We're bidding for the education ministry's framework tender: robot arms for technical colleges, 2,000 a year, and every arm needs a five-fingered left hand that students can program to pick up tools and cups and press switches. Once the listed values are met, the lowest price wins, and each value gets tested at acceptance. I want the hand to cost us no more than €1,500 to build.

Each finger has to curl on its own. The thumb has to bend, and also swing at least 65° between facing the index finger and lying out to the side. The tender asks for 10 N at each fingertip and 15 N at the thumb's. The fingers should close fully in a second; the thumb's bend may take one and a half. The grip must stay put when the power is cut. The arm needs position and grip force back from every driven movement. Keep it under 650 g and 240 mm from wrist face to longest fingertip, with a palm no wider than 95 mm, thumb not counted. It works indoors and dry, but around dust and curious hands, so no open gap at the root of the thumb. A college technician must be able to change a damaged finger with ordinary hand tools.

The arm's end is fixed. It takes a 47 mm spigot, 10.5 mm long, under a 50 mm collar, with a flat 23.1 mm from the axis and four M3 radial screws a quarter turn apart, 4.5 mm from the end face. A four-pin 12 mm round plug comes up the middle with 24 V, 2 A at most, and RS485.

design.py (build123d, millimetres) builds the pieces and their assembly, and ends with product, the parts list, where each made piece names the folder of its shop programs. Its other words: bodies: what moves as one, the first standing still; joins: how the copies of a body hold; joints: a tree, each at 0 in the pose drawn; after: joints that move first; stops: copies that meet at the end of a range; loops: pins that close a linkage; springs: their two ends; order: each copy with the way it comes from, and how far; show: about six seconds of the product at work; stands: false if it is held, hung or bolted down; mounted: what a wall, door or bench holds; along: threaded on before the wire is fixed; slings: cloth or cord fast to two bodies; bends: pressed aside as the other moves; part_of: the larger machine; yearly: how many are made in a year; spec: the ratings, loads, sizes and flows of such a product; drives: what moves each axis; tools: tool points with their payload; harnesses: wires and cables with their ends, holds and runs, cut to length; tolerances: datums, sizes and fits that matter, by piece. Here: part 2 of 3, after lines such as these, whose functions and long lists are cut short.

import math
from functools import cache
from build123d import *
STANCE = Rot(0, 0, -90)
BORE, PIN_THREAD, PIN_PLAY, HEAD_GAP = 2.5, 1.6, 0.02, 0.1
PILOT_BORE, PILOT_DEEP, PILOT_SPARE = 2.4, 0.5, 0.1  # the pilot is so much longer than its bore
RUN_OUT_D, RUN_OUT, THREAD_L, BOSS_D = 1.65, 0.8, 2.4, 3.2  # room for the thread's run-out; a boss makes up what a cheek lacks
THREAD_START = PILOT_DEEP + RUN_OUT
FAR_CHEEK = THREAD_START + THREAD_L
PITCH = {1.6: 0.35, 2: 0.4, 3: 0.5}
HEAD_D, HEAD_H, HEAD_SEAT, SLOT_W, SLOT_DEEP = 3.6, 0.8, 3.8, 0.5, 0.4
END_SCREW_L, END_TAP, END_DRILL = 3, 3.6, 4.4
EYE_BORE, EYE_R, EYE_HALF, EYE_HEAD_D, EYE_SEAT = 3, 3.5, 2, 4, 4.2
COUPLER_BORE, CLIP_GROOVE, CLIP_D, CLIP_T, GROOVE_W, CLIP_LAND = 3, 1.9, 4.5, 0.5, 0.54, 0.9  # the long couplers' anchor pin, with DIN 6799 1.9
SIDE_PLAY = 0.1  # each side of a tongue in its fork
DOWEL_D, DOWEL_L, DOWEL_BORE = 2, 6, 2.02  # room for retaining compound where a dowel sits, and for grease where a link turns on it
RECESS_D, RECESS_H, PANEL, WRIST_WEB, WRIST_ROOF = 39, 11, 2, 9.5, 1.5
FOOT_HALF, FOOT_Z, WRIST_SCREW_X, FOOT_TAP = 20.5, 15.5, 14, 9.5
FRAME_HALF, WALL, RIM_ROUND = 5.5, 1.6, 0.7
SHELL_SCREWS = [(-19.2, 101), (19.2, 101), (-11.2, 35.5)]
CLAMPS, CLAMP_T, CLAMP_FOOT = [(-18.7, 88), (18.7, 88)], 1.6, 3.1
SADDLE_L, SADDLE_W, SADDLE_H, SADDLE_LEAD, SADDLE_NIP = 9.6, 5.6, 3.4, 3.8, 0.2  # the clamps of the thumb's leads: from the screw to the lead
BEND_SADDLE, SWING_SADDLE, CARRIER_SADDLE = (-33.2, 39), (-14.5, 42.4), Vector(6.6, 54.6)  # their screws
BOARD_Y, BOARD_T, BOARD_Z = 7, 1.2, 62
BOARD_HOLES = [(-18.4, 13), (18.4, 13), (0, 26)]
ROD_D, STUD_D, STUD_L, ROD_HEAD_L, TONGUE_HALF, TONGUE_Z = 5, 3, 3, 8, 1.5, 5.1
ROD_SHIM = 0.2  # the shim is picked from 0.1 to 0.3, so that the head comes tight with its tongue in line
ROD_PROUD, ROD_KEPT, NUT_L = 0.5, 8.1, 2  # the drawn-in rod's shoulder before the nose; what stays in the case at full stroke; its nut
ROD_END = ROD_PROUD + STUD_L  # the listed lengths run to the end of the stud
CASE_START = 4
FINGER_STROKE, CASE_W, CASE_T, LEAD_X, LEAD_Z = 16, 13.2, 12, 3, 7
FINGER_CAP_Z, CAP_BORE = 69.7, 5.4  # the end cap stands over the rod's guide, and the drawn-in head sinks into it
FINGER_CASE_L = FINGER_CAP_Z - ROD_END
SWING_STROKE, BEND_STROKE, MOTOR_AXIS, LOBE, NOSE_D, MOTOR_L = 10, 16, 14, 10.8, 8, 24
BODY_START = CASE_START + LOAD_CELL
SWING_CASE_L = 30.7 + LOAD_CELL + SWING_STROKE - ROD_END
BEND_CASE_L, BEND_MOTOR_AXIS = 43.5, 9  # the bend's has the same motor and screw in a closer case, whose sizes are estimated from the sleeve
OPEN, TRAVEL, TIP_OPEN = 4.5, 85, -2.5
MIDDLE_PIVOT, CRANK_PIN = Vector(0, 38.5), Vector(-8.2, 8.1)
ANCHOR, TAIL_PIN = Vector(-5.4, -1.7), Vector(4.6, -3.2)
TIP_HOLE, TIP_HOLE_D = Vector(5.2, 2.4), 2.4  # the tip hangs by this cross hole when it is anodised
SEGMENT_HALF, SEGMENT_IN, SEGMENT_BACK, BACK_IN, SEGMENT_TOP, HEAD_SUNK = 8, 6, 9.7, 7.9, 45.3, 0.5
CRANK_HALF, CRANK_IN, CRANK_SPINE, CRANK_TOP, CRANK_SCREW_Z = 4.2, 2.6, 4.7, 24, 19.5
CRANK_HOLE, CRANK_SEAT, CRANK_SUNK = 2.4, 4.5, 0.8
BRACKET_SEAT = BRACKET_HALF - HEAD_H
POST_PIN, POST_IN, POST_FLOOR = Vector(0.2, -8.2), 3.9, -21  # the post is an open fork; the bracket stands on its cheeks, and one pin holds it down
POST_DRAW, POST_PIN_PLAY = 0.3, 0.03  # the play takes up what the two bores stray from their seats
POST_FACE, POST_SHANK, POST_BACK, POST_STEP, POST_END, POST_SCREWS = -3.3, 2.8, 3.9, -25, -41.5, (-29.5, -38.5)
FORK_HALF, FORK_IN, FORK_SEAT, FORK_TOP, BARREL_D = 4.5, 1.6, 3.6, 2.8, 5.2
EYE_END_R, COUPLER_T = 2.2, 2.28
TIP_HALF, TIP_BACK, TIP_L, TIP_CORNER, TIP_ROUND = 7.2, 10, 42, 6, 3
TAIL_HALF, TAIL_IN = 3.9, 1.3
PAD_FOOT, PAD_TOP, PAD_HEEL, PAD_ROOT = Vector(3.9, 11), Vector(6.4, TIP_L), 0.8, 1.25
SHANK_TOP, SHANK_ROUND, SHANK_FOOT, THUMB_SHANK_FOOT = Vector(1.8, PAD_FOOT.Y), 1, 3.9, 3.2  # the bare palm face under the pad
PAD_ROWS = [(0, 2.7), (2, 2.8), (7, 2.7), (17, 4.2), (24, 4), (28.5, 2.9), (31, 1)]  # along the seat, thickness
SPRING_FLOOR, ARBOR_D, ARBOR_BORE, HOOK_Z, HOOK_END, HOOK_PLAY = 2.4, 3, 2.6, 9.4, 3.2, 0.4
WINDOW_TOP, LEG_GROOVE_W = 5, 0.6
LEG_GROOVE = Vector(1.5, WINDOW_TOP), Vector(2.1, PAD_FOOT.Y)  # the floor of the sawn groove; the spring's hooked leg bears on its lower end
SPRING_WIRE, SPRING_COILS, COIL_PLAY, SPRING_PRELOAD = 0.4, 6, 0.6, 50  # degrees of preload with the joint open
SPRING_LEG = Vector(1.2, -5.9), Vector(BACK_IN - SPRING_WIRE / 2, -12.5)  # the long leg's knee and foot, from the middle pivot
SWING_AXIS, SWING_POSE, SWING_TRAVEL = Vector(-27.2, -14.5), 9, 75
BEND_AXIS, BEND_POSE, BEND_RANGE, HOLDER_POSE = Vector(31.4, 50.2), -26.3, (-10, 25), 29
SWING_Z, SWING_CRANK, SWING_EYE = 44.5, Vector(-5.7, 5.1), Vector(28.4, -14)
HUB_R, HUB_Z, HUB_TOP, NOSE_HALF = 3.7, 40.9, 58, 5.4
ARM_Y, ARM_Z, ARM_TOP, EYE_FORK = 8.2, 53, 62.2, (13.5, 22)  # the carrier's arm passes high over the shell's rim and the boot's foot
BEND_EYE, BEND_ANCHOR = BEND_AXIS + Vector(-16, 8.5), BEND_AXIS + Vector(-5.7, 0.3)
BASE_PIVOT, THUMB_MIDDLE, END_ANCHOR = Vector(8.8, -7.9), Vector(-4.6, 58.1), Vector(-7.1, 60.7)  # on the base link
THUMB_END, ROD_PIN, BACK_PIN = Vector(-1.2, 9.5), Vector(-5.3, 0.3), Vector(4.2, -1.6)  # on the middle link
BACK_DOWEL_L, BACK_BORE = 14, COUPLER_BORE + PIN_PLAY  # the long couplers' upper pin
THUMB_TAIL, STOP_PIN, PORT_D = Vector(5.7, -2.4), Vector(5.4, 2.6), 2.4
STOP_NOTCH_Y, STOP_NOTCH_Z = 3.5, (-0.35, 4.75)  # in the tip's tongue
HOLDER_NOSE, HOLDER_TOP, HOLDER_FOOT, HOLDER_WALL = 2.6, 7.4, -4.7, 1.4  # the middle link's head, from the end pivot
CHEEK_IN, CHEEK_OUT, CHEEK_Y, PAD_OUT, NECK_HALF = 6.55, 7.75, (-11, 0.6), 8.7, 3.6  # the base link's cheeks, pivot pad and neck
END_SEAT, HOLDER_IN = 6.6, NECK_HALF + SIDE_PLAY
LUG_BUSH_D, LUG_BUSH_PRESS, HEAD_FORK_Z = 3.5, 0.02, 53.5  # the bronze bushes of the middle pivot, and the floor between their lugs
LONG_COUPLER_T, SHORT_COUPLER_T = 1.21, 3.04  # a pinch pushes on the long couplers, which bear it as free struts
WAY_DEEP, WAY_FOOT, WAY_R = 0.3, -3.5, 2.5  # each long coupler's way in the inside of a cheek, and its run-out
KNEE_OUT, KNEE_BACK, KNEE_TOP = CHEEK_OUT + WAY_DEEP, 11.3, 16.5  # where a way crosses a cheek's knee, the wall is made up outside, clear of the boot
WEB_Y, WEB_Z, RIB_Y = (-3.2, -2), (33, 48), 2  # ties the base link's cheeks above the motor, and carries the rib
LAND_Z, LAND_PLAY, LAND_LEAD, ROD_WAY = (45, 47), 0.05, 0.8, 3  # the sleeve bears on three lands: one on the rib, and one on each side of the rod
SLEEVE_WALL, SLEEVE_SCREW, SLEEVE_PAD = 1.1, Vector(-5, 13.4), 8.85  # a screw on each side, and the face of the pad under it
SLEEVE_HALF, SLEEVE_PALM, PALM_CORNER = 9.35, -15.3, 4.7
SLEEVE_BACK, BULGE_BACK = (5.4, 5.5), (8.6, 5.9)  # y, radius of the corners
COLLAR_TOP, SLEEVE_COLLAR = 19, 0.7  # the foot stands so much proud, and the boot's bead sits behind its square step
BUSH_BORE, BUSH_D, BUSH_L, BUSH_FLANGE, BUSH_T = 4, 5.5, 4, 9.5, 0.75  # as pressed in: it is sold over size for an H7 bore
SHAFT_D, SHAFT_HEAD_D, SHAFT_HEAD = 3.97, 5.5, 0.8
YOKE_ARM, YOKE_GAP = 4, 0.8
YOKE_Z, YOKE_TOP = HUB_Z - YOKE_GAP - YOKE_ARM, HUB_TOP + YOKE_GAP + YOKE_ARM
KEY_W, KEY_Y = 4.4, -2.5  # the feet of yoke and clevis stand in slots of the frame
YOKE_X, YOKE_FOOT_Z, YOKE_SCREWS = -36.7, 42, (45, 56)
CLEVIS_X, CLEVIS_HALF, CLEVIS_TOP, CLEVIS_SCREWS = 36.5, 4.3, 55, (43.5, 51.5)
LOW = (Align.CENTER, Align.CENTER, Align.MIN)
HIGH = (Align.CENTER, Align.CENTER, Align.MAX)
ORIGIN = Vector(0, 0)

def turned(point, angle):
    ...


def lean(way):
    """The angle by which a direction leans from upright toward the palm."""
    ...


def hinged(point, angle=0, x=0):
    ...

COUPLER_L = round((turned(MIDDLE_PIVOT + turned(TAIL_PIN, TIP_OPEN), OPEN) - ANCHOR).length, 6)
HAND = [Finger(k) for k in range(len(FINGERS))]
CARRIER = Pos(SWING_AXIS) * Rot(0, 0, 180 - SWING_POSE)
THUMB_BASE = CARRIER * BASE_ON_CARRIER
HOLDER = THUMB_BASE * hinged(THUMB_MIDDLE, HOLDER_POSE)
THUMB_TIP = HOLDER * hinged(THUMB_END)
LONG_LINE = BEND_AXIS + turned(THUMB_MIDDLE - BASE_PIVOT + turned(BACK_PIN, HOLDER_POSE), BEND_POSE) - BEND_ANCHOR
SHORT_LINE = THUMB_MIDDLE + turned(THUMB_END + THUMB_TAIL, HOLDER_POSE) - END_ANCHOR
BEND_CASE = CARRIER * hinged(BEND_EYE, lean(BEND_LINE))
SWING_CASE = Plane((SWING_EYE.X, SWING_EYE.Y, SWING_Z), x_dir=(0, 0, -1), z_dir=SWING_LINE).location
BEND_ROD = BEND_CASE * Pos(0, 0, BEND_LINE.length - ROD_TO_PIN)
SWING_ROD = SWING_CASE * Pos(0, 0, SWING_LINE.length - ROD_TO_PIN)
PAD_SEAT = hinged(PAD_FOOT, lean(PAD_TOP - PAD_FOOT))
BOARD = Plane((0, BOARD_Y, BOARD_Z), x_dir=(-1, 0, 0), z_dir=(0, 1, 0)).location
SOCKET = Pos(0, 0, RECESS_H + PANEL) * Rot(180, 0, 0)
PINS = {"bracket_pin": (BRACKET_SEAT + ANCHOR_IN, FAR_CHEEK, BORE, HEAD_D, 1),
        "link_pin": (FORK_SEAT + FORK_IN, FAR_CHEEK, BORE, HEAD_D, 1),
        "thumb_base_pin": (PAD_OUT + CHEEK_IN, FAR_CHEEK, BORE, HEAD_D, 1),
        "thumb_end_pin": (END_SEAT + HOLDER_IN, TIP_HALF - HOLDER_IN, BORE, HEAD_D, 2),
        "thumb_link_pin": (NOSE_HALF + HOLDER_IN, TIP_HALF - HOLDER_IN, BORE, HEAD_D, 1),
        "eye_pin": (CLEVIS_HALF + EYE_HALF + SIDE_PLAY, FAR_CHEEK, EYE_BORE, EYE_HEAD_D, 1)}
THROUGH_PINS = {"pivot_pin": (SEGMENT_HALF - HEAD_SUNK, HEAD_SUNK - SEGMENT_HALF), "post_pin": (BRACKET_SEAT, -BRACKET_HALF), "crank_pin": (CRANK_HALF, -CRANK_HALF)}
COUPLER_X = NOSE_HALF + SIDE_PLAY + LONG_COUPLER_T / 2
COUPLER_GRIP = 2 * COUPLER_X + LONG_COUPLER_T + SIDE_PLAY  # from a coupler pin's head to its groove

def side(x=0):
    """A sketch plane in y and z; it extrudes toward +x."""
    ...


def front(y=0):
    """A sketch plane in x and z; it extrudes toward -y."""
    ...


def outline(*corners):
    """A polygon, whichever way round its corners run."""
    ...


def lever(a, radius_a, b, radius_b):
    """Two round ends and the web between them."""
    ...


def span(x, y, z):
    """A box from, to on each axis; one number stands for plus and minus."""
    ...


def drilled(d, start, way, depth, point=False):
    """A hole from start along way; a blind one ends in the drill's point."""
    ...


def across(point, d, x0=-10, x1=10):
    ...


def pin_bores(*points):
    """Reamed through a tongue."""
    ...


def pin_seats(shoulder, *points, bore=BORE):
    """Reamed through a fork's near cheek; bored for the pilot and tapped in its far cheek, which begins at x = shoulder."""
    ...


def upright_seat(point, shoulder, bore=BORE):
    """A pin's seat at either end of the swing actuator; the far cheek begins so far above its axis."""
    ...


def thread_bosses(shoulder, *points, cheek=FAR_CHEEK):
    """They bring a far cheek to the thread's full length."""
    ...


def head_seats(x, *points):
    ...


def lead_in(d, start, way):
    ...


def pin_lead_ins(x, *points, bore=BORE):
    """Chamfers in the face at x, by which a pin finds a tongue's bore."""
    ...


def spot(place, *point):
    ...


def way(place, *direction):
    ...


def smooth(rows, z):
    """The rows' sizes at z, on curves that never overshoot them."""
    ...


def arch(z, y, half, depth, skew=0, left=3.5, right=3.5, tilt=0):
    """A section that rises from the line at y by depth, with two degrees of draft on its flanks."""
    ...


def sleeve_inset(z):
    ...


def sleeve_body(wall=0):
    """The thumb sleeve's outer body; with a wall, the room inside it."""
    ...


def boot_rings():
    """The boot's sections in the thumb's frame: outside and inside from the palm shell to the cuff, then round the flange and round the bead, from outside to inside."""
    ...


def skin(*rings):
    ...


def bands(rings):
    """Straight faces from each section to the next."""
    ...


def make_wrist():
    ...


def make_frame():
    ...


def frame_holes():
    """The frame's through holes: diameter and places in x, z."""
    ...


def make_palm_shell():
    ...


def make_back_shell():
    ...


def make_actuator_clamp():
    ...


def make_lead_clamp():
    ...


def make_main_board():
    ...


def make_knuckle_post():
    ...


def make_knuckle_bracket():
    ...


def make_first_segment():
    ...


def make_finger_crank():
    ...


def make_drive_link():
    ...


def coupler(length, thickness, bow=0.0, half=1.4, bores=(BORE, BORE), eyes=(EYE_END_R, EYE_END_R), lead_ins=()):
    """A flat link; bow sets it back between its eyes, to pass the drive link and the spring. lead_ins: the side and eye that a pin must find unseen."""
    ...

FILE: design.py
def make_finger_coupler():
    return coupler(COUPLER_L, COUPLER_T, bow=0.9, lead_ins=[(1, 0)])


def tip_outline():
    """A fingertip seen from its back."""
    with BuildSketch() as nail:
        with Locations((0, TIP_L)):
            RectangleRounded(2 * TIP_HALF, TIP_L + 10, TIP_CORNER, align=(Align.CENTER, Align.MAX))
    return nail.sketch


def tip_body(palm_z, back_z):
    """The part of a tip that shows, above its slanted shoulder."""
    with BuildPart() as body:
        extrude(front(TIP_BACK) * tip_outline(), amount=12)
        fillet(body.faces().sort_by(Axis.Y)[-1].edges(), TIP_ROUND)
        with BuildSketch(side()) as profile:
            add(outline((0, palm_z), (TIP_BACK + 1, back_z), (TIP_BACK + 1, TIP_L + 1), PAD_TOP + (PAD_TOP - PAD_FOOT) / 31, PAD_FOOT, SHANK_TOP))
            fillet(profile.vertices().sort_by_distance(PAD_FOOT)[0], PAD_ROOT)
        extrude(amount=10, both=True, mode=Mode.INTERSECT)
        fillet(body.faces().sort_by(Axis.Y)[0].edges().filter_by(Plane.YZ), SHANK_ROUND)
    return body.part


def make_fingertip():
    with BuildPart() as tip:
        add(tip_body(SHANK_FOOT, 8.1))
        with BuildSketch(side()):  # lugs
            Circle(2.5)
            add(outline((-1.9, 1.6), (1.2, -2.1), (7.5, 1.3), (7.5, 7.5), (0, SHANK_FOOT)))
        extrude(amount=SEGMENT_IN - SIDE_PLAY, both=True)
        with BuildSketch(side(-TAIL_IN - FAR_CHEEK)):  # tail for the coupler
            add(lever(TAIL_PIN, EYE_END_R, (4.7, 1.3), 2.8))
        extrude(amount=TAIL_IN + FAR_CHEEK + TAIL_HALF)
        with BuildSketch(front(SPRING_FLOOR)):  # the spring's window
            RectangleRounded(2 * TAIL_HALF, 2 * WINDOW_TOP, 1.3)
            with Locations((0, -5)):
                Rectangle(2 * TAIL_HALF, 5)
        extrude(amount=6, mode=Mode.SUBTRACT)
        add(span(TAIL_IN, 10, (-8, -0.5)), mode=Mode.SUBTRACT)
        add([*pin_bores(ORIGIN), *pin_seats(-TAIL_IN, TAIL_PIN), across(TIP_HOLE, TIP_HOLE_D), *pin_lead_ins(SEGMENT_IN - SIDE_PLAY, ORIGIN)], mode=Mode.SUBTRACT)
        add(drilled(SPRING_WIRE + HOOK_PLAY, (0, 0, HOOK_Z), (0, 1, 0), HOOK_END + HOOK_PLAY, point=True), mode=Mode.SUBTRACT)
        with BuildSketch(side()):
            add(outline(*LEG_GROOVE, (-1, PAD_FOOT.Y + 1), (-1, WINDOW_TOP - 1)))
        extrude(amount=LEG_GROOVE_W / 2, both=True, mode=Mode.SUBTRACT)
    return tip.part


def pad_body():
    length, sections = PAD_ROWS[-1][0], []
    for k in range(25):
        z = (length - 0.05) * math.sin(k * math.pi / 50) / math.sin(24 * math.pi / 50)
        into = max(z - length + TIP_CORNER, 0)
        sections.append(arch(z, 0, TIP_HALF - TIP_CORNER + math.sqrt(TIP_CORNER ** 2 - into ** 2), -smooth(PAD_ROWS, z)[0], 0, 5, 5))
    return Solid.make_loft(sections)


def pad_root():
    """The corner that a pad leaves to the round root of its seat."""
    return span(20, (-PAD_ROOT, 1), (-12, PAD_ROOT)).cut(across((-PAD_ROOT, PAD_ROOT), 2 * PAD_ROOT, -20, 20))


def make_pad():
    with BuildPart() as pad:
        add(pad_body())
        fillet(pad.faces().sort_by(Axis.Z)[0].edges().sort_by(Axis.Y)[0], PAD_HEEL)
        add(pad_root(), mode=Mode.SUBTRACT)
    return pad.part


class TorsionSpring:
    """A tip's spring, with its joint curled so far: the corners of the hooked leg, the coil, and the corners of the long leg.

    The wire comes down behind the pivot and is wound against the curl, so that curling winds it tighter.
    """

    def __init__(self, curl):
        self.radius, self.pitch, self.bend = (ARBOR_D + COIL_PLAY + SPRING_WIRE) / 2, SPRING_WIRE + 0.02, 2 * SPRING_WIRE
        rest = LEG_GROOVE[0] - Vector(SPRING_WIRE / 2, 0)
        knee, foot = (turned(point, -curl) for point in SPRING_LEG)
        self.onto = math.degrees(math.atan2(rest.Y, rest.X) - math.acos(self.radius / rest.length))
        off = math.degrees(math.atan2(knee.Y, knee.X) + math.acos(self.radius / knee.length))
        self.wound = 360 * SPRING_COILS + self.onto - off
        hook = rest.X - (HOOK_Z - rest.Y) * math.tan(math.radians(self.onto))
        self.hooked = [Vector(0, HOOK_END, HOOK_Z), Vector(0, hook, HOOK_Z), self.coil(0)]
        self.leg = [self.coil(1), *(Vector(self.coil(1).X, p.X, p.Y) for p in (knee, foot))]

    def coil(self, share):
        point = turned((self.radius, 0), self.onto - share * self.wound)
        return Vector(-share * self.pitch * self.wound / 360, point.X, point.Y)


def tip_spring(form):
    """Takes up the linkage's play: hooked into the tip, its long leg bears on the segment's back."""
    with BuildPart() as spring:
        with BuildLine() as path:
            FilletPolyline(*form.hooked, radius=form.bend)
            steps = 4 * SPRING_COILS + 2
            for k in range(0, steps, 2):
                ThreePointArc(*(form.coil((k + j) / steps) for j in range(3)))
            FilletPolyline(*form.leg, radius=form.bend)
        with BuildSketch(Plane(form.hooked[0], z_dir=(0, -1, 0))):
            Circle(SPRING_WIRE / 2)
        sweep(path=path.wire())
    return spring.part


def make_tip_spring():
    return tip_spring(TorsionSpring(TIP_OPEN))


def make_index_tip_spring():
    return tip_spring(TorsionSpring(HAND[0].curl))


def make_rod_head():
    with BuildPart() as head:
        Cylinder(ROD_D / 2, ROD_HEAD_L, align=LOW)
        with Locations((0, 0, ROD_HEAD_L)):
            Sphere(ROD_D / 2)
        add([span((s * TONGUE_HALF, s * 5), 5, (TONGUE_Z, 15)) for s in (1, -1)], mode=Mode.SUBTRACT)
        add(across((0, ROD_HEAD_L), BORE), mode=Mode.SUBTRACT)
        Cylinder(STUD_D / 2, STUD_L + 0.8, align=LOW, mode=Mode.SUBTRACT)
        add(drilled(2.5, (0, 0, 0), (0, 0, 1), STUD_L + 1.6, point=True), mode=Mode.SUBTRACT)
    return head.part


def pin_screw(kind):
    grip, reach, bore, head, slots = PINS[kind]
    shank, pilot, thread = (bore - PIN_PLAY) / 2, (PILOT_BORE - PIN_PLAY) / 2, PIN_THREAD / 2
    step, shoulder, end = PILOT_SPARE - grip, -grip - PILOT_DEEP, -grip - reach
    with BuildPart() as pin:
        with BuildSketch(Plane.XZ):
            add(outline((0, HEAD_H), (head / 2 - 0.2, HEAD_H), (head / 2, HEAD_H - 0.2), (head / 2, HEAD_GAP), (shank, HEAD_GAP), (shank, step), (pilot, step),
                        (pilot, shoulder), (thread, shoulder), (thread, end + 0.25), (thread - 0.25, end), (0, end)))
        revolve(axis=Axis.Z)
        with Locations((0, 0, HEAD_H)):
            for k in range(slots):
                Box(2 * head, SLOT_W, 2 * SLOT_DEEP, rotation=(0, 0, 90 * k), mode=Mode.SUBTRACT)
    return pin.part


def through_shank(kind):
    """A through pin's diameter, and its length under the head."""
    head, end = THROUGH_PINS[kind]
    play, short = (POST_PIN_PLAY, POST_DRAW) if kind == "post_pin" else (PIN_PLAY, 0)
    return BORE - play, head - end - short

def through_pin(kind):
    shank, length = through_shank(kind)
    with BuildPart() as pin:
        Cylinder(HEAD_D / 2, HEAD_H, align=LOW)
        chamfer(pin.edges().sort_by(Axis.Z)[-1], 0.2)
        Cylinder(shank / 2, length, align=HIGH)
        add(drilled(PIN_THREAD, (0, 0, -length), (0, 0, 1), END_TAP), mode=Mode.SUBTRACT)
        add(drilled(PIN_THREAD - PITCH[PIN_THREAD], (0, 0, -length), (0, 0, 1), END_DRILL, point=True), mode=Mode.SUBTRACT)
        with Locations((0, 0, HEAD_H)):
            Box(2 * HEAD_D, SLOT_W, 2 * SLOT_DEEP, mode=Mode.SUBTRACT)
    return pin.part


def make_pivot_pin():
    return through_pin("pivot_pin")


def make_crank_pin():
    return through_pin("crank_pin")


def make_bracket_pin():
    return pin_screw("bracket_pin")


def make_post_pin():
    return through_pin("post_pin")


def make_link_pin():
    return pin_screw("link_pin")


def make_thumb_end_pin():
    return pin_screw("thumb_end_pin")


def make_thumb_link_pin():
    return pin_screw("thumb_link_pin")


def make_thumb_base_pin():
    return pin_screw("thumb_base_pin")


def make_coupler_pin():
    with BuildPart() as pin:  # carries a long coupler at each end
        Cylinder((COUPLER_BORE - PIN_PLAY) / 2, COUPLER_GRIP + GROOVE_W + CLIP_LAND, align=HIGH)
        Cylinder(HEAD_D / 2, HEAD_H, align=LOW)
        rims = pin.edges().filter_by(GeomType.CIRCLE).sort_by(Axis.Z)
        chamfer([rims[0], rims[-1]], 0.2)
        with BuildSketch(Plane.XY.offset(-COUPLER_GRIP)):
            Circle(COUPLER_BORE)
            Circle(CLIP_GROOVE / 2, mode=Mode.SUBTRACT)
        extrude(amount=-GROOVE_W, mode=Mode.SUBTRACT)
    return pin.part


def make_eye_pin():
    return pin_screw("eye_pin")


# ---------------------------------------------------------------- thumb
def foot_threads(x, heights):
    return [drilled(2.5, (x, KEY_Y, z), (0, -1, 0), 15) for z in heights]


def make_thumb_yoke():
    left, right = YOKE_X - KEY_W / 2, YOKE_X + KEY_W / 2
    stop = math.radians(SWING_TRAVEL + 0.3)  # the post's corner stops the carrier's flank
    post = SWING_AXIS.Y + (HUB_R - (SWING_AXIS.X - right) * math.cos(stop)) / math.sin(stop)
    with BuildPart() as yoke:  # reaches over the index actuator
        with BuildSketch(Plane.XY.offset(YOKE_Z)) as plan:
            add(outline((left, KEY_Y), (right, KEY_Y), (right, -9), (SWING_AXIS.X, -9), SWING_AXIS + Vector(2.7, 2.9), SWING_AXIS + Vector(-2.4, -3.1), (left, -9.5)))
            fillet(plan.vertices().sort_by_distance((right, -9))[0], 2.5)
            with Locations(SWING_AXIS):
                Circle(4)
                Circle(BUSH_BORE / 2, mode=Mode.SUBTRACT)
        extrude(amount=YOKE_TOP - YOKE_Z)
        add(span((right, 0), 30, (HUB_Z - YOKE_GAP, HUB_TOP + YOKE_GAP)), mode=Mode.SUBTRACT)
        add(span(50, (-30, post), (HUB_Z - YOKE_GAP, HUB_TOP + YOKE_GAP)), mode=Mode.SUBTRACT)
        add(span(50, (-FRAME_HALF - 0.2, 0), (0, YOKE_FOOT_Z)), mode=Mode.SUBTRACT)
        with BuildSketch(front(-FRAME_HALF - 0.2)):  # follows the palm's corner and the boot's flange
            add(outline((left, YOKE_Z), (left + 3.4, YOKE_Z), (left, YOKE_SCREWS[0])))
        extrude(amount=20, mode=Mode.SUBTRACT)
        add(lead_in(BUSH_BORE, (SWING_AXIS.X, SWING_AXIS.Y, YOKE_TOP), (0, 0, -1)), mode=Mode.SUBTRACT)
        add(foot_threads(YOKE_X, YOKE_SCREWS), mode=Mode.SUBTRACT)
    return yoke.part


def make_swing_clevis():
    left, right = CLEVIS_X - KEY_W / 2, CLEVIS_X + KEY_W / 2
    with BuildPart() as clevis:  # reaches over the little finger's actuator
        with BuildSketch(Plane.XY.offset(SWING_Z - CLEVIS_HALF)) as plan:
            add(outline((right, KEY_Y), (left, KEY_Y), (left, -9), (SWING_EYE.X + 3, -9), SWING_EYE + Vector(-1.6, 2.7), SWING_EYE + Vector(0.8, -3), (left, -14), (right - 0.8, -9.5), (right, -FRAME_HALF)))
            fillet(plan.vertices().sort_by_distance((left, -9))[0], 2.5)
            with Locations(SWING_EYE):
                Circle(3.2)
        extrude(amount=2 * CLEVIS_HALF)
        with BuildSketch(Plane.XY.offset(SWING_Z)):
            add(outline((right, KEY_Y), (left, KEY_Y), (left, -9.5), (right - 0.8, -9.5), (right, -FRAME_HALF)))
        extrude(amount=CLEVIS_TOP - SWING_Z)
        with Locations((0, 0, SWING_Z)):
            add(span((0, SWING_EYE.X + EYE_R + 0.4), 30, EYE_HALF + SIDE_PLAY), mode=Mode.SUBTRACT)
            with Locations((SWING_EYE.X, SWING_EYE.Y, -EYE_HALF - SIDE_PLAY)):  # boss for the pin's pilot and thread
                Cylinder(3.2, FAR_CHEEK, align=HIGH)
        add(upright_seat(SWING_EYE, -EYE_HALF - SIDE_PLAY, EYE_BORE), mode=Mode.SUBTRACT)
        add(foot_threads(CLEVIS_X, CLEVIS_SCREWS), mode=Mode.SUBTRACT)
    return clevis.part


def make_swing_shaft():
    with BuildPart() as shaft:
        Cylinder(SHAFT_D / 2, YOKE_TOP - YOKE_Z, align=HIGH)
        chamfer(shaft.edges().sort_by(Axis.Z)[0], 0.2)
        Cylinder(SHAFT_HEAD_D / 2, SHAFT_HEAD, align=LOW)
    return shaft.part


def make_thumb_carrier():
    fork = EYE_HALF + SIDE_PLAY
    with BuildPart() as carrier:
        with BuildSketch(side()) as profile:
            add(outline((0, HUB_Z), (ARM_Y, HUB_Z), (ARM_Y, ARM_Z), (EYE_FORK[0], ARM_Z), (EYE_FORK[1], BEND_AXIS.Y - 2.7), BEND_AXIS + Vector(0, -2.7),
                        BEND_AXIS + Vector(1.4, 2.3), BEND_EYE + Vector(5.5, 0.4), (BEND_EYE.X + 1, ARM_TOP), (ARM_Y + 3.5, ARM_TOP), (ARM_Y - 1, HUB_TOP), (0, HUB_TOP)))
            fillet(profile.vertices().sort_by_distance((ARM_Y, ARM_Z))[0], 2.5)
        extrude(amount=NOSE_HALF, both=True)
        add([span((s * HUB_R, s * 10), (-5, end), (0, 80)) for s, end in ((1, BEND_EYE.X - EYE_SEAT / 2 - 0.8), (-1, EYE_FORK[0]))], mode=Mode.SUBTRACT)
        add(across(BEND_AXIS, 5.6, SIDE_PLAY - CHEEK_IN, CHEEK_IN - SIDE_PLAY))
        with Locations((0, 0, HUB_Z)):
            Cylinder(HUB_R, HUB_TOP - HUB_Z, align=LOW)
        with BuildSketch(Plane.XY.offset(HUB_Z)):  # the swing crank
            add(lever(SWING_CRANK, 2.5, (0, SWING_CRANK.Y), 2.5))
        extrude(amount=SWING_Z + FORK_IN + FAR_CHEEK - HUB_Z)
        with Locations((0, 0, SWING_Z)):
            add(span((-12, SWING_CRANK.X + 2.7), (1.5, 12), FORK_IN), mode=Mode.SUBTRACT)
        add(upright_seat(SWING_CRANK, FORK_IN), mode=Mode.SUBTRACT)
        add(drilled(BUSH_D, (0, 0, HUB_Z), (0, 0, 1), HUB_TOP - HUB_Z), mode=Mode.SUBTRACT)
        add([lead_in(BUSH_D, (0, 0, HUB_Z), (0, 0, 1)), lead_in(BUSH_D, (0, 0, HUB_TOP), (0, 0, -1))], mode=Mode.SUBTRACT)
        with BuildSketch(Plane.XY.offset(BEND_EYE.Y - EYE_R - 0.2)):  # pocket for the actuator's eye
            with Locations((0, BEND_EYE.X + 1.2)):
                RectangleRounded(2 * fork, 12.4, 1.7)
        extrude(amount=10, mode=Mode.SUBTRACT)
        add([*pin_bores(BEND_AXIS), across(BEND_ANCHOR, COUPLER_BORE), *pin_lead_ins(SIDE_PLAY - CHEEK_IN, BEND_AXIS)], mode=Mode.SUBTRACT)
        add([*pin_seats(-fork, BEND_EYE, bore=EYE_BORE), across(BEND_EYE, EYE_SEAT, CLEVIS_HALF), across(CARRIER_SADDLE, 2)], mode=Mode.SUBTRACT)
    return carrier.part


def make_thumb_base_link():
    y, z = BASE_PIVOT.X, BASE_PIVOT.Y
    inset = SLEEVE_WALL + sleeve_inset(LAND_Z[1]) + LAND_PLAY
    palm, back = SLEEVE_PALM + inset, SLEEVE_BACK[0] - inset
    with BuildPart() as link:  # a closed frame: one cheek on each side of the actuator, tied by the web and under the pivot
        with BuildSketch(side()) as cheek:
            add(outline((y + 1.4, z - 7), (y + 3.4, z - 7), (y + 3.4, -1), (3.4, 11), (3.4, 25), (CHEEK_Y[1], 38), (CHEEK_Y[1], WEB_Z[1]), (CHEEK_Y[0], WEB_Z[1]), (-8.5, 10),
                        (0, 0.5), (y - 1.2, -1.5), (y - 2.6, z), (y - 2.6, z - 1.2), (y + 0.4, z - 4.5)))
            fillet(cheek.vertices().sort_by_distance((3.4, 11))[0], 8)
            fillet(cheek.vertices().sort_by_distance((y - 1.2, -1.5))[0], 2.4)
        extrude(amount=KNEE_OUT, both=True)
        for flank in ((CHEEK_OUT, 10), (-CHEEK_OUT, -10)):  # above and behind the knees
            add([span(flank, 20, (KNEE_TOP, 60)), span(flank, (KNEE_BACK, 20), 20)], mode=Mode.SUBTRACT)
        add([across(BASE_PIVOT, 5, -PAD_OUT, PAD_OUT), across(SLEEVE_SCREW, 5, -SLEEVE_PAD, SLEEVE_PAD), *thread_bosses(CHEEK_IN, BASE_PIVOT)])
        with BuildSketch(front()):  # window for the carrier's nose and the motor
            with Locations((0, WEB_Z[0])):
                RectangleRounded(2 * CHEEK_IN, WEB_Z[0] - z + 4.5, 1.7, align=(Align.CENTER, Align.MAX))
        extrude(amount=20, both=True, mode=Mode.SUBTRACT)
        with BuildSketch(front(WEB_Y[0])):  # hollow for the actuator's nose
            with Locations((0, LAND_Z[0])):
                RectangleRounded(2 * CHEEK_IN, LAND_Z[0] - KNEE_TOP, 1.7, align=(Align.CENTER, Align.MAX))
        extrude(amount=20, mode=Mode.SUBTRACT)
        with BuildSketch(side()):  # the sleeve's palm lands, with a lead-in
            add(outline((WEB_Y[0], LAND_Z[0]), (palm, LAND_Z[0]), (palm, LAND_Z[1]), (palm + LAND_LEAD, WEB_Z[1]), (WEB_Y[0], WEB_Z[1])))
        extrude(amount=SLEEVE_HALF - PALM_CORNER, both=True)
        add([span(ROD_WAY, (-20, WEB_Y[0]), (20, 60)), span(CHEEK_IN, (WEB_Y[1], 20), (20, 60))], mode=Mode.SUBTRACT)
        with BuildSketch(front(WEB_Y[1])):  # the long couplers' ways, open to the back
            with Locations((0, WAY_FOOT)):
                RectangleRounded(2 * (CHEEK_IN + WAY_DEEP), THUMB_MIDDLE.Y - WAY_FOOT, WAY_R, align=(Align.CENTER, Align.MIN))
        extrude(amount=-20, mode=Mode.SUBTRACT)
        with BuildSketch(side()):  # rib with the sleeve's back land, neck and head
            add(outline((WEB_Y[0], WEB_Z[0]), (RIB_Y, WEB_Z[0]), (back, LAND_Z[0]), (back, LAND_Z[1]), THUMB_MIDDLE + Vector(2.6, -1), THUMB_MIDDLE + Vector(-1.9, -2),
                        (-4.4, HEAD_FORK_Z), (WEB_Y[0], WEB_Z[1] + 3.3)))
            add(lever(THUMB_MIDDLE, 2.8, END_ANCHOR, 2.1))
        extrude(amount=NECK_HALF, both=True)
        with BuildSketch(front()):  # slot for the short coupler and the rod's tongue
            with Locations((0, HEAD_FORK_Z + 10)):
                SlotCenterToCenter(20, 2 * FORK_IN, rotation=90)
        extrude(amount=10, both=True, mode=Mode.SUBTRACT)
        add([*pin_seats(CHEEK_IN, BASE_PIVOT), across(THUMB_MIDDLE, LUG_BUSH_D), across(END_ANCHOR, DOWEL_BORE), across(SLEEVE_SCREW, 2)], mode=Mode.SUBTRACT)
        add(pin_lead_ins(NECK_HALF, END_ANCHOR, bore=DOWEL_D), mode=Mode.SUBTRACT)
    return link.part


def make_lug_bush():
    with BuildPart() as bush:  # a sizing pin is pushed through the pair once they are pressed in
        Cylinder((LUG_BUSH_D + LUG_BUSH_PRESS) / 2, NECK_HALF - FORK_IN, align=HIGH)
        chamfer(bush.edges().sort_by(Axis.Z)[0], 0.2)
        Hole(BORE / 2)
    return bush.part


def holder_outline():
    """The middle link's head, which shows above the sleeve, seen from the side."""
    top, heel = Vector(TIP_BACK, HOLDER_TOP), Vector(THUMB_TAIL.X - 1, HOLDER_FOOT)
    brow, chin = (turned(p.normalized() * HOLDER_NOSE, s * math.degrees(math.acos(HOLDER_NOSE / p.length))) for p, s in ((top, 1), (heel, -1)))
    with BuildSketch() as holder:
        with BuildLine():
            Polyline(chin, heel, (TIP_BACK, HOLDER_FOOT), top, brow)
            ThreePointArc(brow, (-HOLDER_NOSE, 0), chin)
        make_face()
    return holder.sketch.moved(Pos(THUMB_END))


def make_thumb_middle_link():
    back = THUMB_END.X + TIP_BACK
    with BuildPart() as link:
        extrude(side() * holder_outline(), amount=TIP_HALF, both=True)
        fillet(link.faces().filter_by(Axis.X).edges(), 1)
        with BuildSketch():
            with Locations((0, back)):
                RectangleRounded(2 * TIP_HALF, 30, TIP_ROUND, align=(Align.CENTER, Align.MAX))
        extrude(amount=20, mode=Mode.INTERSECT)
        with BuildSketch(side()):  # its lever inside the sleeve
            add([lever(ROD_PIN, 2.5, BACK_PIN, 2.5), lever(ROD_PIN, 2.5, THUMB_END, 2.3)])
            add(outline(ROD_PIN, BACK_PIN, BACK_PIN + Vector(2.5, 0), (BACK_PIN.X + 2.5, THUMB_END.Y), THUMB_END))
        extrude(amount=NOSE_HALF, both=True)
        extrude(side(HOLDER_IN) * lever(ORIGIN, BOSS_D / 2, ROD_PIN, BOSS_D / 2), amount=TIP_HALF - HOLDER_IN)  # a pad for the two pins' threads
        add(span(HOLDER_IN, (-15, back - HOLDER_WALL), 20), mode=Mode.SUBTRACT)  # one slot for the base link's neck and the tip's tongue
        add(pin_seats(HOLDER_IN, ORIGIN, ROD_PIN, THUMB_END, THUMB_END + STOP_PIN) + head_seats(-END_SEAT, THUMB_END, THUMB_END + STOP_PIN), mode=Mode.SUBTRACT)
        add([across(BACK_PIN, BACK_BORE), across(THUMB_END + THUMB_TAIL, PORT_D)], mode=Mode.SUBTRACT)
    return link.part


def make_thumb_tip():
    low, high = STOP_NOTCH_Z
    with BuildPart() as tip:
        add(tip_body(THUMB_SHANK_FOOT, 10.1))
        with BuildSketch(side()):  # tongue
            add(lever(ORIGIN, 2.4, THUMB_TAIL, 2))
            add(outline((-1.7, 1.6), ORIGIN, THUMB_TAIL, THUMB_TAIL + Vector(1.5, 0), (THUMB_TAIL.X + 1.5, 8), (0, THUMB_SHANK_FOOT)))
            with Locations((STOP_NOTCH_Y, low)):
                RectangleRounded(8, high - low, 1.6, align=Align.MIN, mode=Mode.SUBTRACT)
        extrude(amount=NECK_HALF, both=True)
        with BuildSketch(front()):  # slot for the short coupler
            with Locations((0, -4)):
                SlotCenterToCenter(9, 2 * FORK_IN, rotation=90)
        extrude(amount=10, both=True, mode=Mode.SUBTRACT)
        add([*pin_bores(ORIGIN), across(THUMB_TAIL, DOWEL_BORE), *pin_lead_ins(-NECK_HALF, THUMB_TAIL, bore=DOWEL_D)], mode=Mode.SUBTRACT)
    return tip.part


def make_thumb_long_coupler():
    return coupler(LONG_LINE.length, LONG_COUPLER_T, half=1.3, bores=(COUPLER_BORE, BACK_BORE), eyes=(2.4, 2.4))


def make_thumb_short_coupler():
    return coupler(SHORT_LINE.length, SHORT_COUPLER_T, bores=(DOWEL_BORE, DOWEL_BORE), eyes=(1.9, 1.9))


def make_thumb_sleeve():
    with BuildPart() as sleeve:
        add(sleeve_body())
        add(sleeve_body(SLEEVE_WALL), mode=Mode.SUBTRACT)
        add(across(SLEEVE_SCREW, 2.2, -12, 12), mode=Mode.SUBTRACT)
    return sleeve.part


def make_thumb_boot():
    outer, inner, flange, bead = boot_rings()
    with BuildPart() as boot:
        add(Solid(Shell([*skin(*outer), *skin(*inner), *bands(flange), *bands(bead)])))
    return boot.part


# ---------------------------------------------------------------- bought parts
def rod_room(length, stroke):
    """The bore of an actuator's nose, and the room in which its nut runs from stop to stop."""
    return [drilled(ROD_D + 0.1, (0, 0, length), (0, 0, -1), ROD_KEPT), drilled(6.6, (0, 0, length - ROD_KEPT - stroke - 0.1), (0, 0, 1), stroke + NUT_L + 0.2)]


def rear_eye():
    with BuildSketch() as eye:
        Circle(EYE_R)
        Rectangle(2 * EYE_R - 1, CASE_START + 0.5, align=(Align.CENTER, Align.MIN))
        Circle(EYE_BORE / 2, mode=Mode.SUBTRACT)
    return eye.sketch


def make_finger_actuator():
    with BuildPart() as case:
        with BuildSketch(Plane.XY.offset(CASE_START)):
            RectangleRounded(CASE_W, CASE_T, 1.5)
        extrude(amount=FINGER_CAP_Z - CASE_START)
        chamfer(case.edges().group_by(Axis.Z)[0], 1)
        extrude(front() * rear_eye(), amount=EYE_HALF, both=True)
        with BuildSketch(Plane.XY.offset(FINGER_CAP_Z)):  # the end cap's screws
            with GridLocations(10, 4.2, 2, 3):
                Circle(0.9)
        extrude(amount=0.4)
        add([*rod_room(FINGER_CASE_L, FINGER_STROKE), drilled(CAP_BORE, (0, 0, FINGER_CASE_L), (0, 0, 1), ROD_END)], mode=Mode.SUBTRACT)
    return case.part


def short_actuator(motor, barrel, length, stroke):
    with BuildPart() as case:
        extrude(Plane.XY.offset(BODY_START) * lever(ORIGIN, barrel / 2, motor, LOBE / 2), amount=MOTOR_L)
        chamfer(case.edges().group_by(Axis.Z)[0], 1.4)
        with Locations((0, 0, CASE_START + 0.5)):  # force sensor and nose
            Cylinder(NOSE_D / 2, length - CASE_START - 0.5, align=LOW)
        extrude(side() * rear_eye(), amount=EYE_HALF, both=True)
        add(rod_room(length, stroke), mode=Mode.SUBTRACT)
    return case.part


def make_swing_actuator():
    return short_actuator((MOTOR_AXIS, 0), LOBE, SWING_CASE_L, SWING_STROKE)


def make_bend_actuator():
    return short_actuator((0, BEND_MOTOR_AXIS), NOSE_D, BEND_CASE_L, BEND_STROKE)


def make_actuator_rod(stroke):
    length = ROD_PROUD + stroke + ROD_KEPT
    with BuildPart() as rod:
        Cylinder(STUD_D / 2, STUD_L, align=LOW)
        Cylinder(ROD_D / 2, length, align=HIGH)
        with Locations((0, 0, -length)):
            Cylinder(3.25, NUT_L, align=LOW)
    return rod.part


def make_rod_shim():
    with BuildPart() as shim:
        Cylinder(ROD_D / 2, ROD_SHIM, align=LOW)
        Hole(STUD_D / 2 + 0.05)
    return shim.part


def make_screw(d, length, head, high, drive):
    """A machine screw with a hexagon socket or a cross recess."""
    with BuildPart() as screw:
        Cylinder(head / 2, high, align=LOW)
        fillet(screw.edges().sort_by(Axis.Z)[-1], high * (0.1 if high >= d else 0.6))
        Cylinder(d / 2, length, align=HIGH)
        chamfer(screw.edges().sort_by(Axis.Z)[0], 0.12 * d)
        with BuildSketch(Plane.XY.offset(high)):
            if drive == "hexagon":
                RegularPolygon(0.375 * d, 6, major_radius=False)
            else:
                Rectangle(head * 0.6, 0.5)
                Rectangle(0.5, head * 0.6)
        extrude(amount=-high / 2, mode=Mode.SUBTRACT)
    return screw.part


def make_countersunk_screw(length):
    with BuildPart() as screw:
        Cone(1, 2.24, 1.24, align=HIGH)
        Cylinder(1, length, align=HIGH)
        chamfer(screw.edges().sort_by(Axis.Z)[0], 0.2)
        with BuildSketch():
            RegularPolygon(0.65, 6, major_radius=False)
        extrude(amount=-0.9, mode=Mode.SUBTRACT)
    return screw.part


def make_dowel(d, length):
    with BuildPart() as dowel:
        Cylinder(d / 2, length, align=LOW)
        chamfer(dowel.edges().filter_by(GeomType.CIRCLE), d / 10)
    return dowel.part


def make_insert():
    with BuildPart() as insert:
        Cylinder(1.5, 3, align=HIGH)
        Hole(1)
    return insert.part


def make_swing_bush():
    with BuildPart() as bush:
        Cylinder(BUSH_D / 2, BUSH_L - BUSH_T, align=HIGH)
        chamfer(bush.edges().sort_by(Axis.Z)[0], 0.3)
        Cylinder(BUSH_FLANGE / 2, BUSH_T, align=LOW)
        Hole(BUSH_BORE / 2)
    return bush.part


def make_spring_arbor():
    with BuildPart() as arbor:
        Cylinder(ARBOR_D / 2, 2 * (TAIL_HALF - SIDE_PLAY))
        Hole(ARBOR_BORE / 2)
    return arbor.part


def make_pin_clip():
    with BuildPart() as clip:
        with BuildSketch():
            Circle(CLIP_D / 2)
            Circle(CLIP_GROOVE / 2, mode=Mode.SUBTRACT)
            Rectangle(CLIP_D, 1.61, align=(Align.MIN, Align.CENTER), mode=Mode.SUBTRACT)
        extrude(amount=CLIP_T)
    return clip.part


GX_THREAD, GX_FRONT, GX_BACK, GX_FLANGE, GX_BORE, GX_CIRCLE, GX_CUP, GX_NUT = 12, 9.5, 6.5, 15, 9.6, 5.4, 3.5, 14


def make_socket_shell():
    with BuildPart() as shell:
        with Locations((0, 0, -GX_BACK)):
            Cylinder(GX_THREAD / 2, GX_BACK + GX_FRONT, align=LOW)
        chamfer(shell.edges().sort_by(Axis.Z)[-1], 0.4)
        Cylinder(GX_FLANGE / 2, 2, align=HIGH)
        Hole(GX_BORE / 2)
        with Locations((0, GX_BORE / 2, 0)):  # the slot for the plug's key
            Box(2.2, 1.2, GX_FRONT, align=LOW, mode=Mode.SUBTRACT)
    return shell.part


def make_socket_insert():
    with BuildPart() as insert:
        with Locations((0, 0, -GX_BACK)):
            Cylinder(GX_BORE / 2 - 0.03, GX_BACK + 1, align=LOW)
        with PolarLocations(GX_CIRCLE / 2, 4, start_angle=135):
            Hole(0.53)
    return insert.part


def make_socket_pins():
    with BuildPart() as pins:
        with BuildSketch(Plane.XY.offset(-GX_BACK - GX_CUP)):
            with PolarLocations(GX_CIRCLE / 2, 4, start_angle=135):
                Circle(0.5)
        extrude(amount=GX_CUP + GX_BACK + GX_FRONT - 2)
    return pins.part


def make_socket_nut():
    with BuildPart() as nut:
        with BuildSketch(Plane.XY.offset(PANEL)):
            RegularPolygon(GX_NUT / 2, 6, major_radius=False)
            Circle(GX_THREAD / 2 + 0.04, mode=Mode.SUBTRACT)
        extrude(amount=2)
    return nut.part


# ---------------------------------------------------------------- assembly
def pinned(place, point, x):
    """The place of a screw whose head bears at x."""
    return place * hinged(Vector(point), 0, x) * Rot(0, math.copysign(90, x), 0) * Rot(0, 0, 140)


def from_back(x, y, z):
    return Pos(x, y, z) * Rot(-90, 0, 0)


def from_palm(x, y, z):
    return Pos(x, y, z) * Rot(90, 0, 0)


SADDLES = [from_back(BEND_SADDLE[0], FRAME_HALF, BEND_SADDLE[1]),
           CARRIER * Plane((-HUB_R, CARRIER_SADDLE.X, CARRIER_SADDLE.Y), x_dir=(0, 1, 0), z_dir=(-1, 0, 0)).location,
           from_back(SWING_SADDLE[0], FRAME_HALF, SWING_SADDLE[1]) * Rot(0, 0, 180)]
RODS = [*(f.rod for f in HAND), SWING_ROD, BEND_ROD]
ANCHOR_PIN = CARRIER * hinged(BEND_ANCHOR, 0, -COUPLER_GRIP / 2) * Rot(0, -90, 0)
THROUGH_PLACES = {"pivot_pin": [(f.segment, p) for p in (ORIGIN, MIDDLE_PIVOT) for f in HAND],
                  "post_pin": [(f.base, POST_PIN) for f in HAND], "crank_pin": [(f.segment, CRANK_PIN) for f in HAND]}


def through(kind, end=0):
    """The places of one kind of through pin, or (1) of its end screws."""
    return [pinned(place, point, THROUGH_PINS[kind][end]) for place, point in THROUGH_PLACES[kind]]


def dowelled(place, point, length):
    return place * hinged(point, 0, -length / 2) * Rot(0, 90, 0)


if __name__ == "__main__":
    post, bracket, segment, crank = make_knuckle_post(), make_knuckle_bracket(), make_first_segment(), make_finger_crank()
    drive_link, finger_coupler, fingertip, pad = make_drive_link(), make_finger_coupler(), make_fingertip(), make_pad()
    spring, rod_head, clamp, bush = make_tip_spring(), make_rod_head(), make_actuator_clamp(), make_swing_bush()
    pivot_pin, bracket_pin, link_pin, crank_pin, eye_pin = make_pivot_pin(), make_bracket_pin(), make_link_pin(), make_crank_pin(), make_eye_pin()
    actuator, long_rod, long_coupler = make_finger_actuator(), make_actuator_rod(FINGER_STROKE), make_thumb_long_coupler()
    lead_clamp, arbor = make_lead_clamp(), make_spring_arbor()
    crank_screw, clamp_screw, post_screw = make_screw(2, 4, 4, 1.1, "hexagon"), make_countersunk_screw(8), make_screw(2, 8, 3.8, 2, "hexagon")
    wrist_screw, foot_screw, eye_screw = make_screw(4, 12, 7, 4, "hexagon"), make_screw(2.5, 12, 4.5, 2.5, "hexagon"), make_screw(3, 8, 5.7, 1.65, "hexagon")
    shell_screw, board_screw, sleeve_screw = make_screw(2, 16, 4, 1.6, "cross"), make_screw(2, 4, 4, 1.6, "cross"), make_screw(2, 4, 3, 0.6, "cross")
    thumb_dowel, shell_insert, thumb_link_pin, thumb_end_pin = make_dowel(DOWEL_D, DOWEL_L), make_insert(), make_thumb_link_pin(), make_thumb_end_pin()
    post_pin, shim, lug_bush, end_screw = make_post_pin(), make_rod_shim(), make_lug_bush(), make_screw(PIN_THREAD, END_SCREW_L, 3.5, 0.6, "cross")
    assembly = Compound(children=[
        Location() * make_wrist(),  # Wrist-1
        Location() * make_frame(),  # Frame-1
        Location() * make_palm_shell(),  # Palm shell-1
        Location() * make_back_shell(),  # Back shell-1
        BOARD * make_main_board(),  # Main board-1
        SOCKET * make_socket_shell(),  # Socket shell-1
        SOCKET * make_socket_insert(),  # Socket insert-1
        SOCKET * make_socket_pins(),  # Socket pins-1
        SOCKET * make_socket_nut(),  # Socket nut-1
        *[Pos(s * WRIST_SCREW_X, 0, RECESS_H) * Rot(180, 0, 0) * wrist_screw for s in (-1, 1)],  # Wrist screw
        *[from_back(x, FRAME_HALF + WALL, z) * shell_screw for x, z in SHELL_SCREWS],  # Shell screw
        *[from_back(x, -FRAME_HALF, z) * shell_insert for x, z in SHELL_SCREWS],  # Shell insert
        *[BOARD * Pos(x, y, BOARD_T) * board_screw for x, y in BOARD_HOLES],  # Board screw

        *[from_palm(x, -FRAME_HALF, z) * clamp for x, z in CLAMPS],  # Actuator clamp
        *[from_palm(x, -FRAME_HALF - CLAMP_FOOT - CLAMP_T, z) * clamp_screw for x, z in CLAMPS],  # Clamp screw
        *[place * lead_clamp for place in SADDLES],  # Lead clamp
        *[place * Pos(0, 0, SADDLE_H) * clamp_screw for place in SADDLES],  # Clamp screw
        *[f.case * actuator for f in HAND],  # Finger actuator
        *[f.rod * long_rod for f in HAND],  # Finger rod
        *[rod * shim for rod in RODS],  # Rod shim
        *[rod * Pos(0, 0, ROD_SHIM) * rod_head for rod in RODS],  # Rod head
        *[f.case * from_palm(0, -EYE_HALF, 0) * eye_screw for f in HAND],  # Eye screw
        *[f.base * post for f in HAND],  # Knuckle post
        *[f.base * from_back(0, POST_SHANK, z) * post_screw for f in HAND for z in POST_SCREWS],  # Post screw
        *[f.base * bracket for f in HAND],  # Knuckle bracket
        *[f.segment * segment for f in HAND],  # First segment
        *[f.segment * crank for f in HAND],  # Finger crank
        *[f.segment * from_back(0, SEGMENT_BACK - CRANK_SUNK, CRANK_SCREW_Z) * crank_screw for f in HAND],  # Crank screw
        *[f.link * drive_link for f in HAND],  # Drive link
        *[f.coupler * finger_coupler for f in HAND],  # Finger coupler
        *[f.tip * fingertip for f in HAND],  # Fingertip
        *[f.tip * PAD_SEAT * pad for f in HAND],  # Pad
        HAND[0].tip * make_index_tip_spring(),  # Index tip spring-1
        *[f.tip * spring for f in HAND[1:]],  # Tip spring
        *[f.tip * Rot(0, 90, 0) * arbor for f in HAND],  # Spring arbor
        *[place * pivot_pin for place in through("pivot_pin")],  # Pivot pin
        *[pinned(f.base, ANCHOR, BRACKET_SEAT) * bracket_pin for f in HAND],  # Bracket pin
        *[place * post_pin for place in through("post_pin")],  # Post pin
        *[place * crank_pin for place in through("crank_pin")],  # Crank pin
        *[place * end_screw for kind in THROUGH_PINS for place in through(kind, 1)],  # End screw
        *[pinned(f.link, ORIGIN, FORK_SEAT) * link_pin for f in HAND],  # Link pin
        *[pinned(f.tip, TAIL_PIN, TAIL_HALF) * link_pin for f in HAND],  # Link pin
        Location() * make_thumb_yoke(),  # Thumb yoke-1
        Location() * make_swing_clevis(),  # Swing clevis-1
        *[from_back(x, FRAME_HALF, z) * foot_screw for x, z in frame_holes()["foot screws"][1]],  # Foot screw
        Pos(SWING_AXIS.X, SWING_AXIS.Y, YOKE_TOP) * make_swing_shaft(),  # Swing shaft-1
        CARRIER * make_thumb_carrier(),  # Thumb carrier-1
        CARRIER * Pos(0, 0, HUB_TOP) * bush,  # Swing bush-1
        CARRIER * Pos(0, 0, HUB_Z) * Rot(180, 0, 0) * bush,  # Swing bush-2
        SWING_CASE * make_swing_actuator(),  # Swing actuator-1
        SWING_ROD * make_actuator_rod(SWING_STROKE),  # Swing rod-1
        pinned(SWING_CASE, ORIGIN, -CLEVIS_HALF) * eye_pin,  # Eye pin-1
        CARRIER * Pos(SWING_CRANK.X, SWING_CRANK.Y, HUB_Z) * Rot(180, 0, 0) * link_pin,  # Link pin-9
        BEND_CASE * make_bend_actuator(),  # Bend actuator-1
        BEND_ROD * make_actuator_rod(BEND_STROKE),  # Bend rod-1
        pinned(CARRIER, BEND_EYE, CLEVIS_HALF) * eye_pin,  # Eye pin-2
        THUMB_BASE * make_thumb_base_link(),  # Thumb base link-1
        pinned(THUMB_BASE, BASE_PIVOT, -PAD_OUT) * make_thumb_base_pin(),  # Thumb base pin-1
        *[dowelled(place, point, DOWEL_L) * thumb_dowel for place, point in ((THUMB_BASE, END_ANCHOR), (THUMB_TIP, THUMB_TAIL))],  # Thumb dowel
        *[pinned(THUMB_BASE, THUMB_MIDDLE, s * NECK_HALF) * lug_bush for s in (1, -1)],  # Lug bush
        HOLDER * make_thumb_middle_link(),  # Thumb middle link-1
        *[pinned(HOLDER, p, -NOSE_HALF) * thumb_link_pin for p in (ORIGIN, ROD_PIN)],  # Thumb link pin
        *[CARRIER * hinged(BEND_ANCHOR, lean(LONG_LINE), s * COUPLER_X) * long_coupler for s in (1, -1)],  # Thumb long coupler
        ANCHOR_PIN * make_coupler_pin(),  # Coupler pin-1
        ANCHOR_PIN * Pos(0, 0, -COUPLER_GRIP - GROOVE_W) * Rot(0, 0, 90) * make_pin_clip(),  # Pin clip-1
        dowelled(HOLDER, BACK_PIN, BACK_DOWEL_L) * make_dowel(COUPLER_BORE, BACK_DOWEL_L),  # Coupler dowel-1
        THUMB_BASE * hinged(END_ANCHOR, lean(SHORT_LINE)) * make_thumb_short_coupler(),  # Thumb short coupler-1
        THUMB_TIP * make_thumb_tip(),  # Thumb tip-1
        THUMB_TIP * PAD_SEAT * pad,  # Pad-5
        *[pinned(THUMB_TIP, p, -END_SEAT) * thumb_end_pin for p in (ORIGIN, STOP_PIN)],  # Thumb end pin
        THUMB_BASE * make_thumb_sleeve(),  # Thumb sleeve-1
        *[pinned(THUMB_BASE, SLEEVE_SCREW, s * (SLEEVE_HALF + SLEEVE_COLLAR - sleeve_inset(SLEEVE_SCREW.Y))) * sleeve_screw for s in (1, -1)],  # Sleeve screw
        CARRIER * make_thumb_boot(),  # Thumb boot-1
    ]).locate(STANCE)


# ---------------------------------------------------------------- product
BLACK, SILVER, STEEL = "#1e1e20 anodised", "aluminium", "chrome"  # the steel is bare, bright stainless, not plated
MADE = [("aluminium 6061-T6", BLACK, ["Wrist", "Frame", "Knuckle post", "First segment"]),
        ("aluminium 7075-T6", BLACK, ["Knuckle bracket", "Finger crank", "Thumb yoke", "Swing clevis", "Thumb carrier", "Thumb base link", "Thumb middle link"]),
        ("aluminium 6061-T6", SILVER, ["Fingertip", "Thumb tip", "Actuator clamp"]),
        ("stainless steel 303", STEEL, ["Rod head"]),
        ("stainless steel 316", STEEL, ["Drive link"]),
        ("stainless steel 420", STEEL, ["Swing shaft", "Coupler pin", *(kind.replace("_", " ").capitalize() for kind in PINS | THROUGH_PINS)]),
        ("stainless steel 304", STEEL, ["Finger coupler", "Thumb short coupler", "Thumb long coupler"]),
        ("phosphor bronze", "bronze", ["Lug bush"]),
        ("stainless spring steel 301", STEEL, ["Tip spring", "Index tip spring"]),
        ("acetal (POM)", "black plastic", ["Lead clamp"]),
        ("PC-ABS", "black plastic", ["Palm shell", "Back shell", "Thumb sleeve"]),
        ("rubber NBR", "black rubber", ["Pad"]),
        ("rubber CR", "black rubber", ["Thumb boot"]),
        ("FR4", "green", ["Main board"])]
PIECES = {name: {"folder": name.lower().replace(" ", "_"), "material": material, "finish": finish} for material, finish, names in MADE for name in names}
for name in ("Tip spring", "Index tip spring"):
    PIECES[name]["flexible"] = True

FINGER_UNIT = "micro linear servo actuator, in-line, self-locking, force sensing, 8 V, 70 N, 18 mm/s, stroke 16"
SWING_UNIT = "micro linear servo actuator, side-by-side, self-locking, force sensing, 8 V, 105 N, 13 mm/s, stroke 10"
BEND_UNIT = "micro linear servo actuator, side-by-side, self-locking, force sensing, 8 V, 105 N, 13 mm/s, stroke 16"
GX12 = "GX aviation connector, 12 mm panel socket, 4 pins, 125 V, 5 A"
TIP_SPRINGS = ["Index tip spring-1", "Tip spring-1", "Tip spring-2", "Tip spring-3"]
WORLD = Location()


def thread(d, pitch, start, end, male=True):
    return [{"male": male, "d": d, "pitch": pitch, "from": [0, 0, start], "to": [0, 0, end]}]


def at(place, *point):
    return spot(STANCE * place, *point)


def along(place, *direction):
    return way(STANCE * place, *direction)


def hinge(name, on, moves, place, point=ORIGIN, axis=(1, 0, 0), **more):
    return {"name": name, "type": "hinge", "on": on, "moves": moves, "at": at(place, 0, point.X, point.Y), "axis": along(place, *axis), **more}


def stroke(name, on, moves, place, out, travel):
    return {"name": name, "type": "slide", "on": on, "moves": moves, "at": at(place, 0, 0, 0), "axis": along(place, 0, 0, 1), "range": [-out, travel - out]}


def closes(a, b, place, point=ORIGIN):
    return {"between": [a, b], "at": at(place, 0, point.X, point.Y), "axis": along(place, 1, 0, 0)}


def put(copies, place, direction, travel=30, **more):
    return {"put": [copies] if isinstance(copies, str) else copies, "from": along(place, *direction).normalized(), "travel": travel, **more}


def led(copy, place, *moves, **more):
    return {"put": [copy], "path": [along(place, *move) for move in moves], **more}


def swung(place, y, z, angle):
    """A piece's last move: it swings in about its upper end, from the palm side."""
    return {"at": at(place, 0, y, z), "axis": along(place, -1, 0, 0), "angle": angle}


def group(name, first, *steps):
    return {"group": name, "steps": [{"put": [first] if isinstance(first, str) else first}, *steps]}


def copies(name, *numbers):
    return [f"{name}-{n}" for n in numbers]


def headed(n):
    return [put(f"{name}-{n}", RODS[n - 1], (0, 0, 1)) for name in ("Rod shim", "Rod head")]


def finger_bodies(f):
    n = f.n
    return {f"{f.name} segment": [f"First segment-{n}", f"Finger crank-{n}", f"Crank screw-{n}", f"Crank pin-{n}", *copies("Pivot pin", n, n + 4), *copies("End screw", n, n + 4, n + 12)],
            f"{f.name} tip": [f"Fingertip-{n}", f"Pad-{n}", f"Link pin-{n + 4}", f"Spring arbor-{n}", TIP_SPRINGS[n - 1]],
            f"{f.name} coupler": [f"Finger coupler-{n}"],
            f"{f.name} link": [f"Drive link-{n}", f"Link pin-{n}"],
            f"{f.name} rod": [f"Finger rod-{n}", f"Rod shim-{n}", f"Rod head-{n}"]}


def finger_joints(f):
    return [hinge(f"{f.name} knuckle", "palm", f"{f.name} segment", f.base, range=[OPEN - f.angle, OPEN + TRAVEL - f.angle]),
            hinge(f"{f.name} middle joint", f"{f.name} segment", f"{f.name} tip", f.tip),
            hinge(f"{f.name} coupler pivot", "palm", f"{f.name} coupler", f.coupler),
            hinge(f"{f.name} link pivot", f"{f.name} segment", f"{f.name} link", f.segment, CRANK_PIN),
            stroke(f"{f.name} stroke", "palm", f"{f.name} rod", f.rod, f.out, FINGER_STROKE)]


def finger_order(f):
    """Each finger is built aside, and is pinned to its rod before its neighbour stands in the driver's way.

    The crank hangs on the knuckle pin before it is screwed. All four are built straight, where the cheek leaves the anchor pin free.
    """
    n, name, sideways = f.n, f.name, (1, 0, 0)

    def bound(pin, screw):
        return put(pin, f.base, sideways), put(f"End screw-{screw}", f.base, (-1, 0, 0))

    return [group(f"{name} spring", f"Spring arbor-{n}", put(TIP_SPRINGS[n - 1], f.tip, sideways)),
            group(f"{name} tip", f"Fingertip-{n}", put(f"Pad-{n}", f.tip, (0, -1, 0.2)),
                  put(f"Finger coupler-{n}", f.coupler, (0, 0, -1)), put(f"Link pin-{n + 4}", f.tip, sideways), put(f"@{name} spring", f.tip, (0, -1, 0))),
            group(f"{name} crank", f"Finger crank-{n}", put(f"Drive link-{n}", f.link, (0, 0, -1)), *bound(f"Crank pin-{n}", n + 12)),
            group(f"{name} finger", f"First segment-{n}",
                  led(f"@{name} tip", f.segment, (0, 0, 18), (0, 4.5, 4), (0, 0, 35)), *bound(f"Pivot pin-{n + 4}", n + 4),
                  put(f"@{name} crank", f.coupler, (0, 0, -1), 40, turn=swung(f.segment, 0, CRANK_TOP, 8)),
                  put(f"Knuckle bracket-{n}", f.base, (0, 0, -1)), *bound(f"Pivot pin-{n}", n),
                  put(f"Crank screw-{n}", f.segment, (0, 1, 0)), put(f"Bracket pin-{n}", f.base, sideways),
                  put(f"Knuckle post-{n}", f.base, (0, 0, -1)), *bound(f"Post pin-{n}", n + 8)),
            put(f"@{name} finger", WORLD, (0, 1, 0), 90),
            put(copies("Post screw", 2 * n - 1, 2 * n), WORLD, (0, 1, 0)),
            group(f"{name} drive", [f"Finger actuator-{n}", f"Finger rod-{n}"], *headed(n)),
            put(f"@{name} drive", WORLD, (0, -1, 0), 80),
            put(f"Eye screw-{n}", WORLD, (0, -1, 0)), put(f"Link pin-{n}", f.base, sideways)]


def tapped(point, x0, x1=None):
    """The thread of a far cheek that reaches from x0 to x1, or to the end of its boss."""
    start, end = (x0 + math.copysign(deep, x0) for deep in (THREAD_START, FAR_CHEEK))
    return {"male": False, "d": PIN_THREAD, "pitch": PITCH[PIN_THREAD], "from": [start, point.X, point.Y], "to": [x1 or end, point.X, point.Y]}


def tapped_upright(point, shoulder):
    level = tapped(point, shoulder)
    return level | {end: [point.X, point.Y, SWING_Z + level[end][0]] for end in ("from", "to")}


for kind, (grip, reach, *_) in PINS.items():
    PIECES[kind.replace("_", " ").capitalize()]["threads"] = thread(PIN_THREAD, PITCH[PIN_THREAD], -grip - THREAD_START, -grip - reach)
for kind in THROUGH_PINS:
    _, length = through_shank(kind)
    PIECES[kind.replace("_", " ").capitalize()]["threads"] = thread(PIN_THREAD, PITCH[PIN_THREAD], -length, END_TAP - length, male=False)
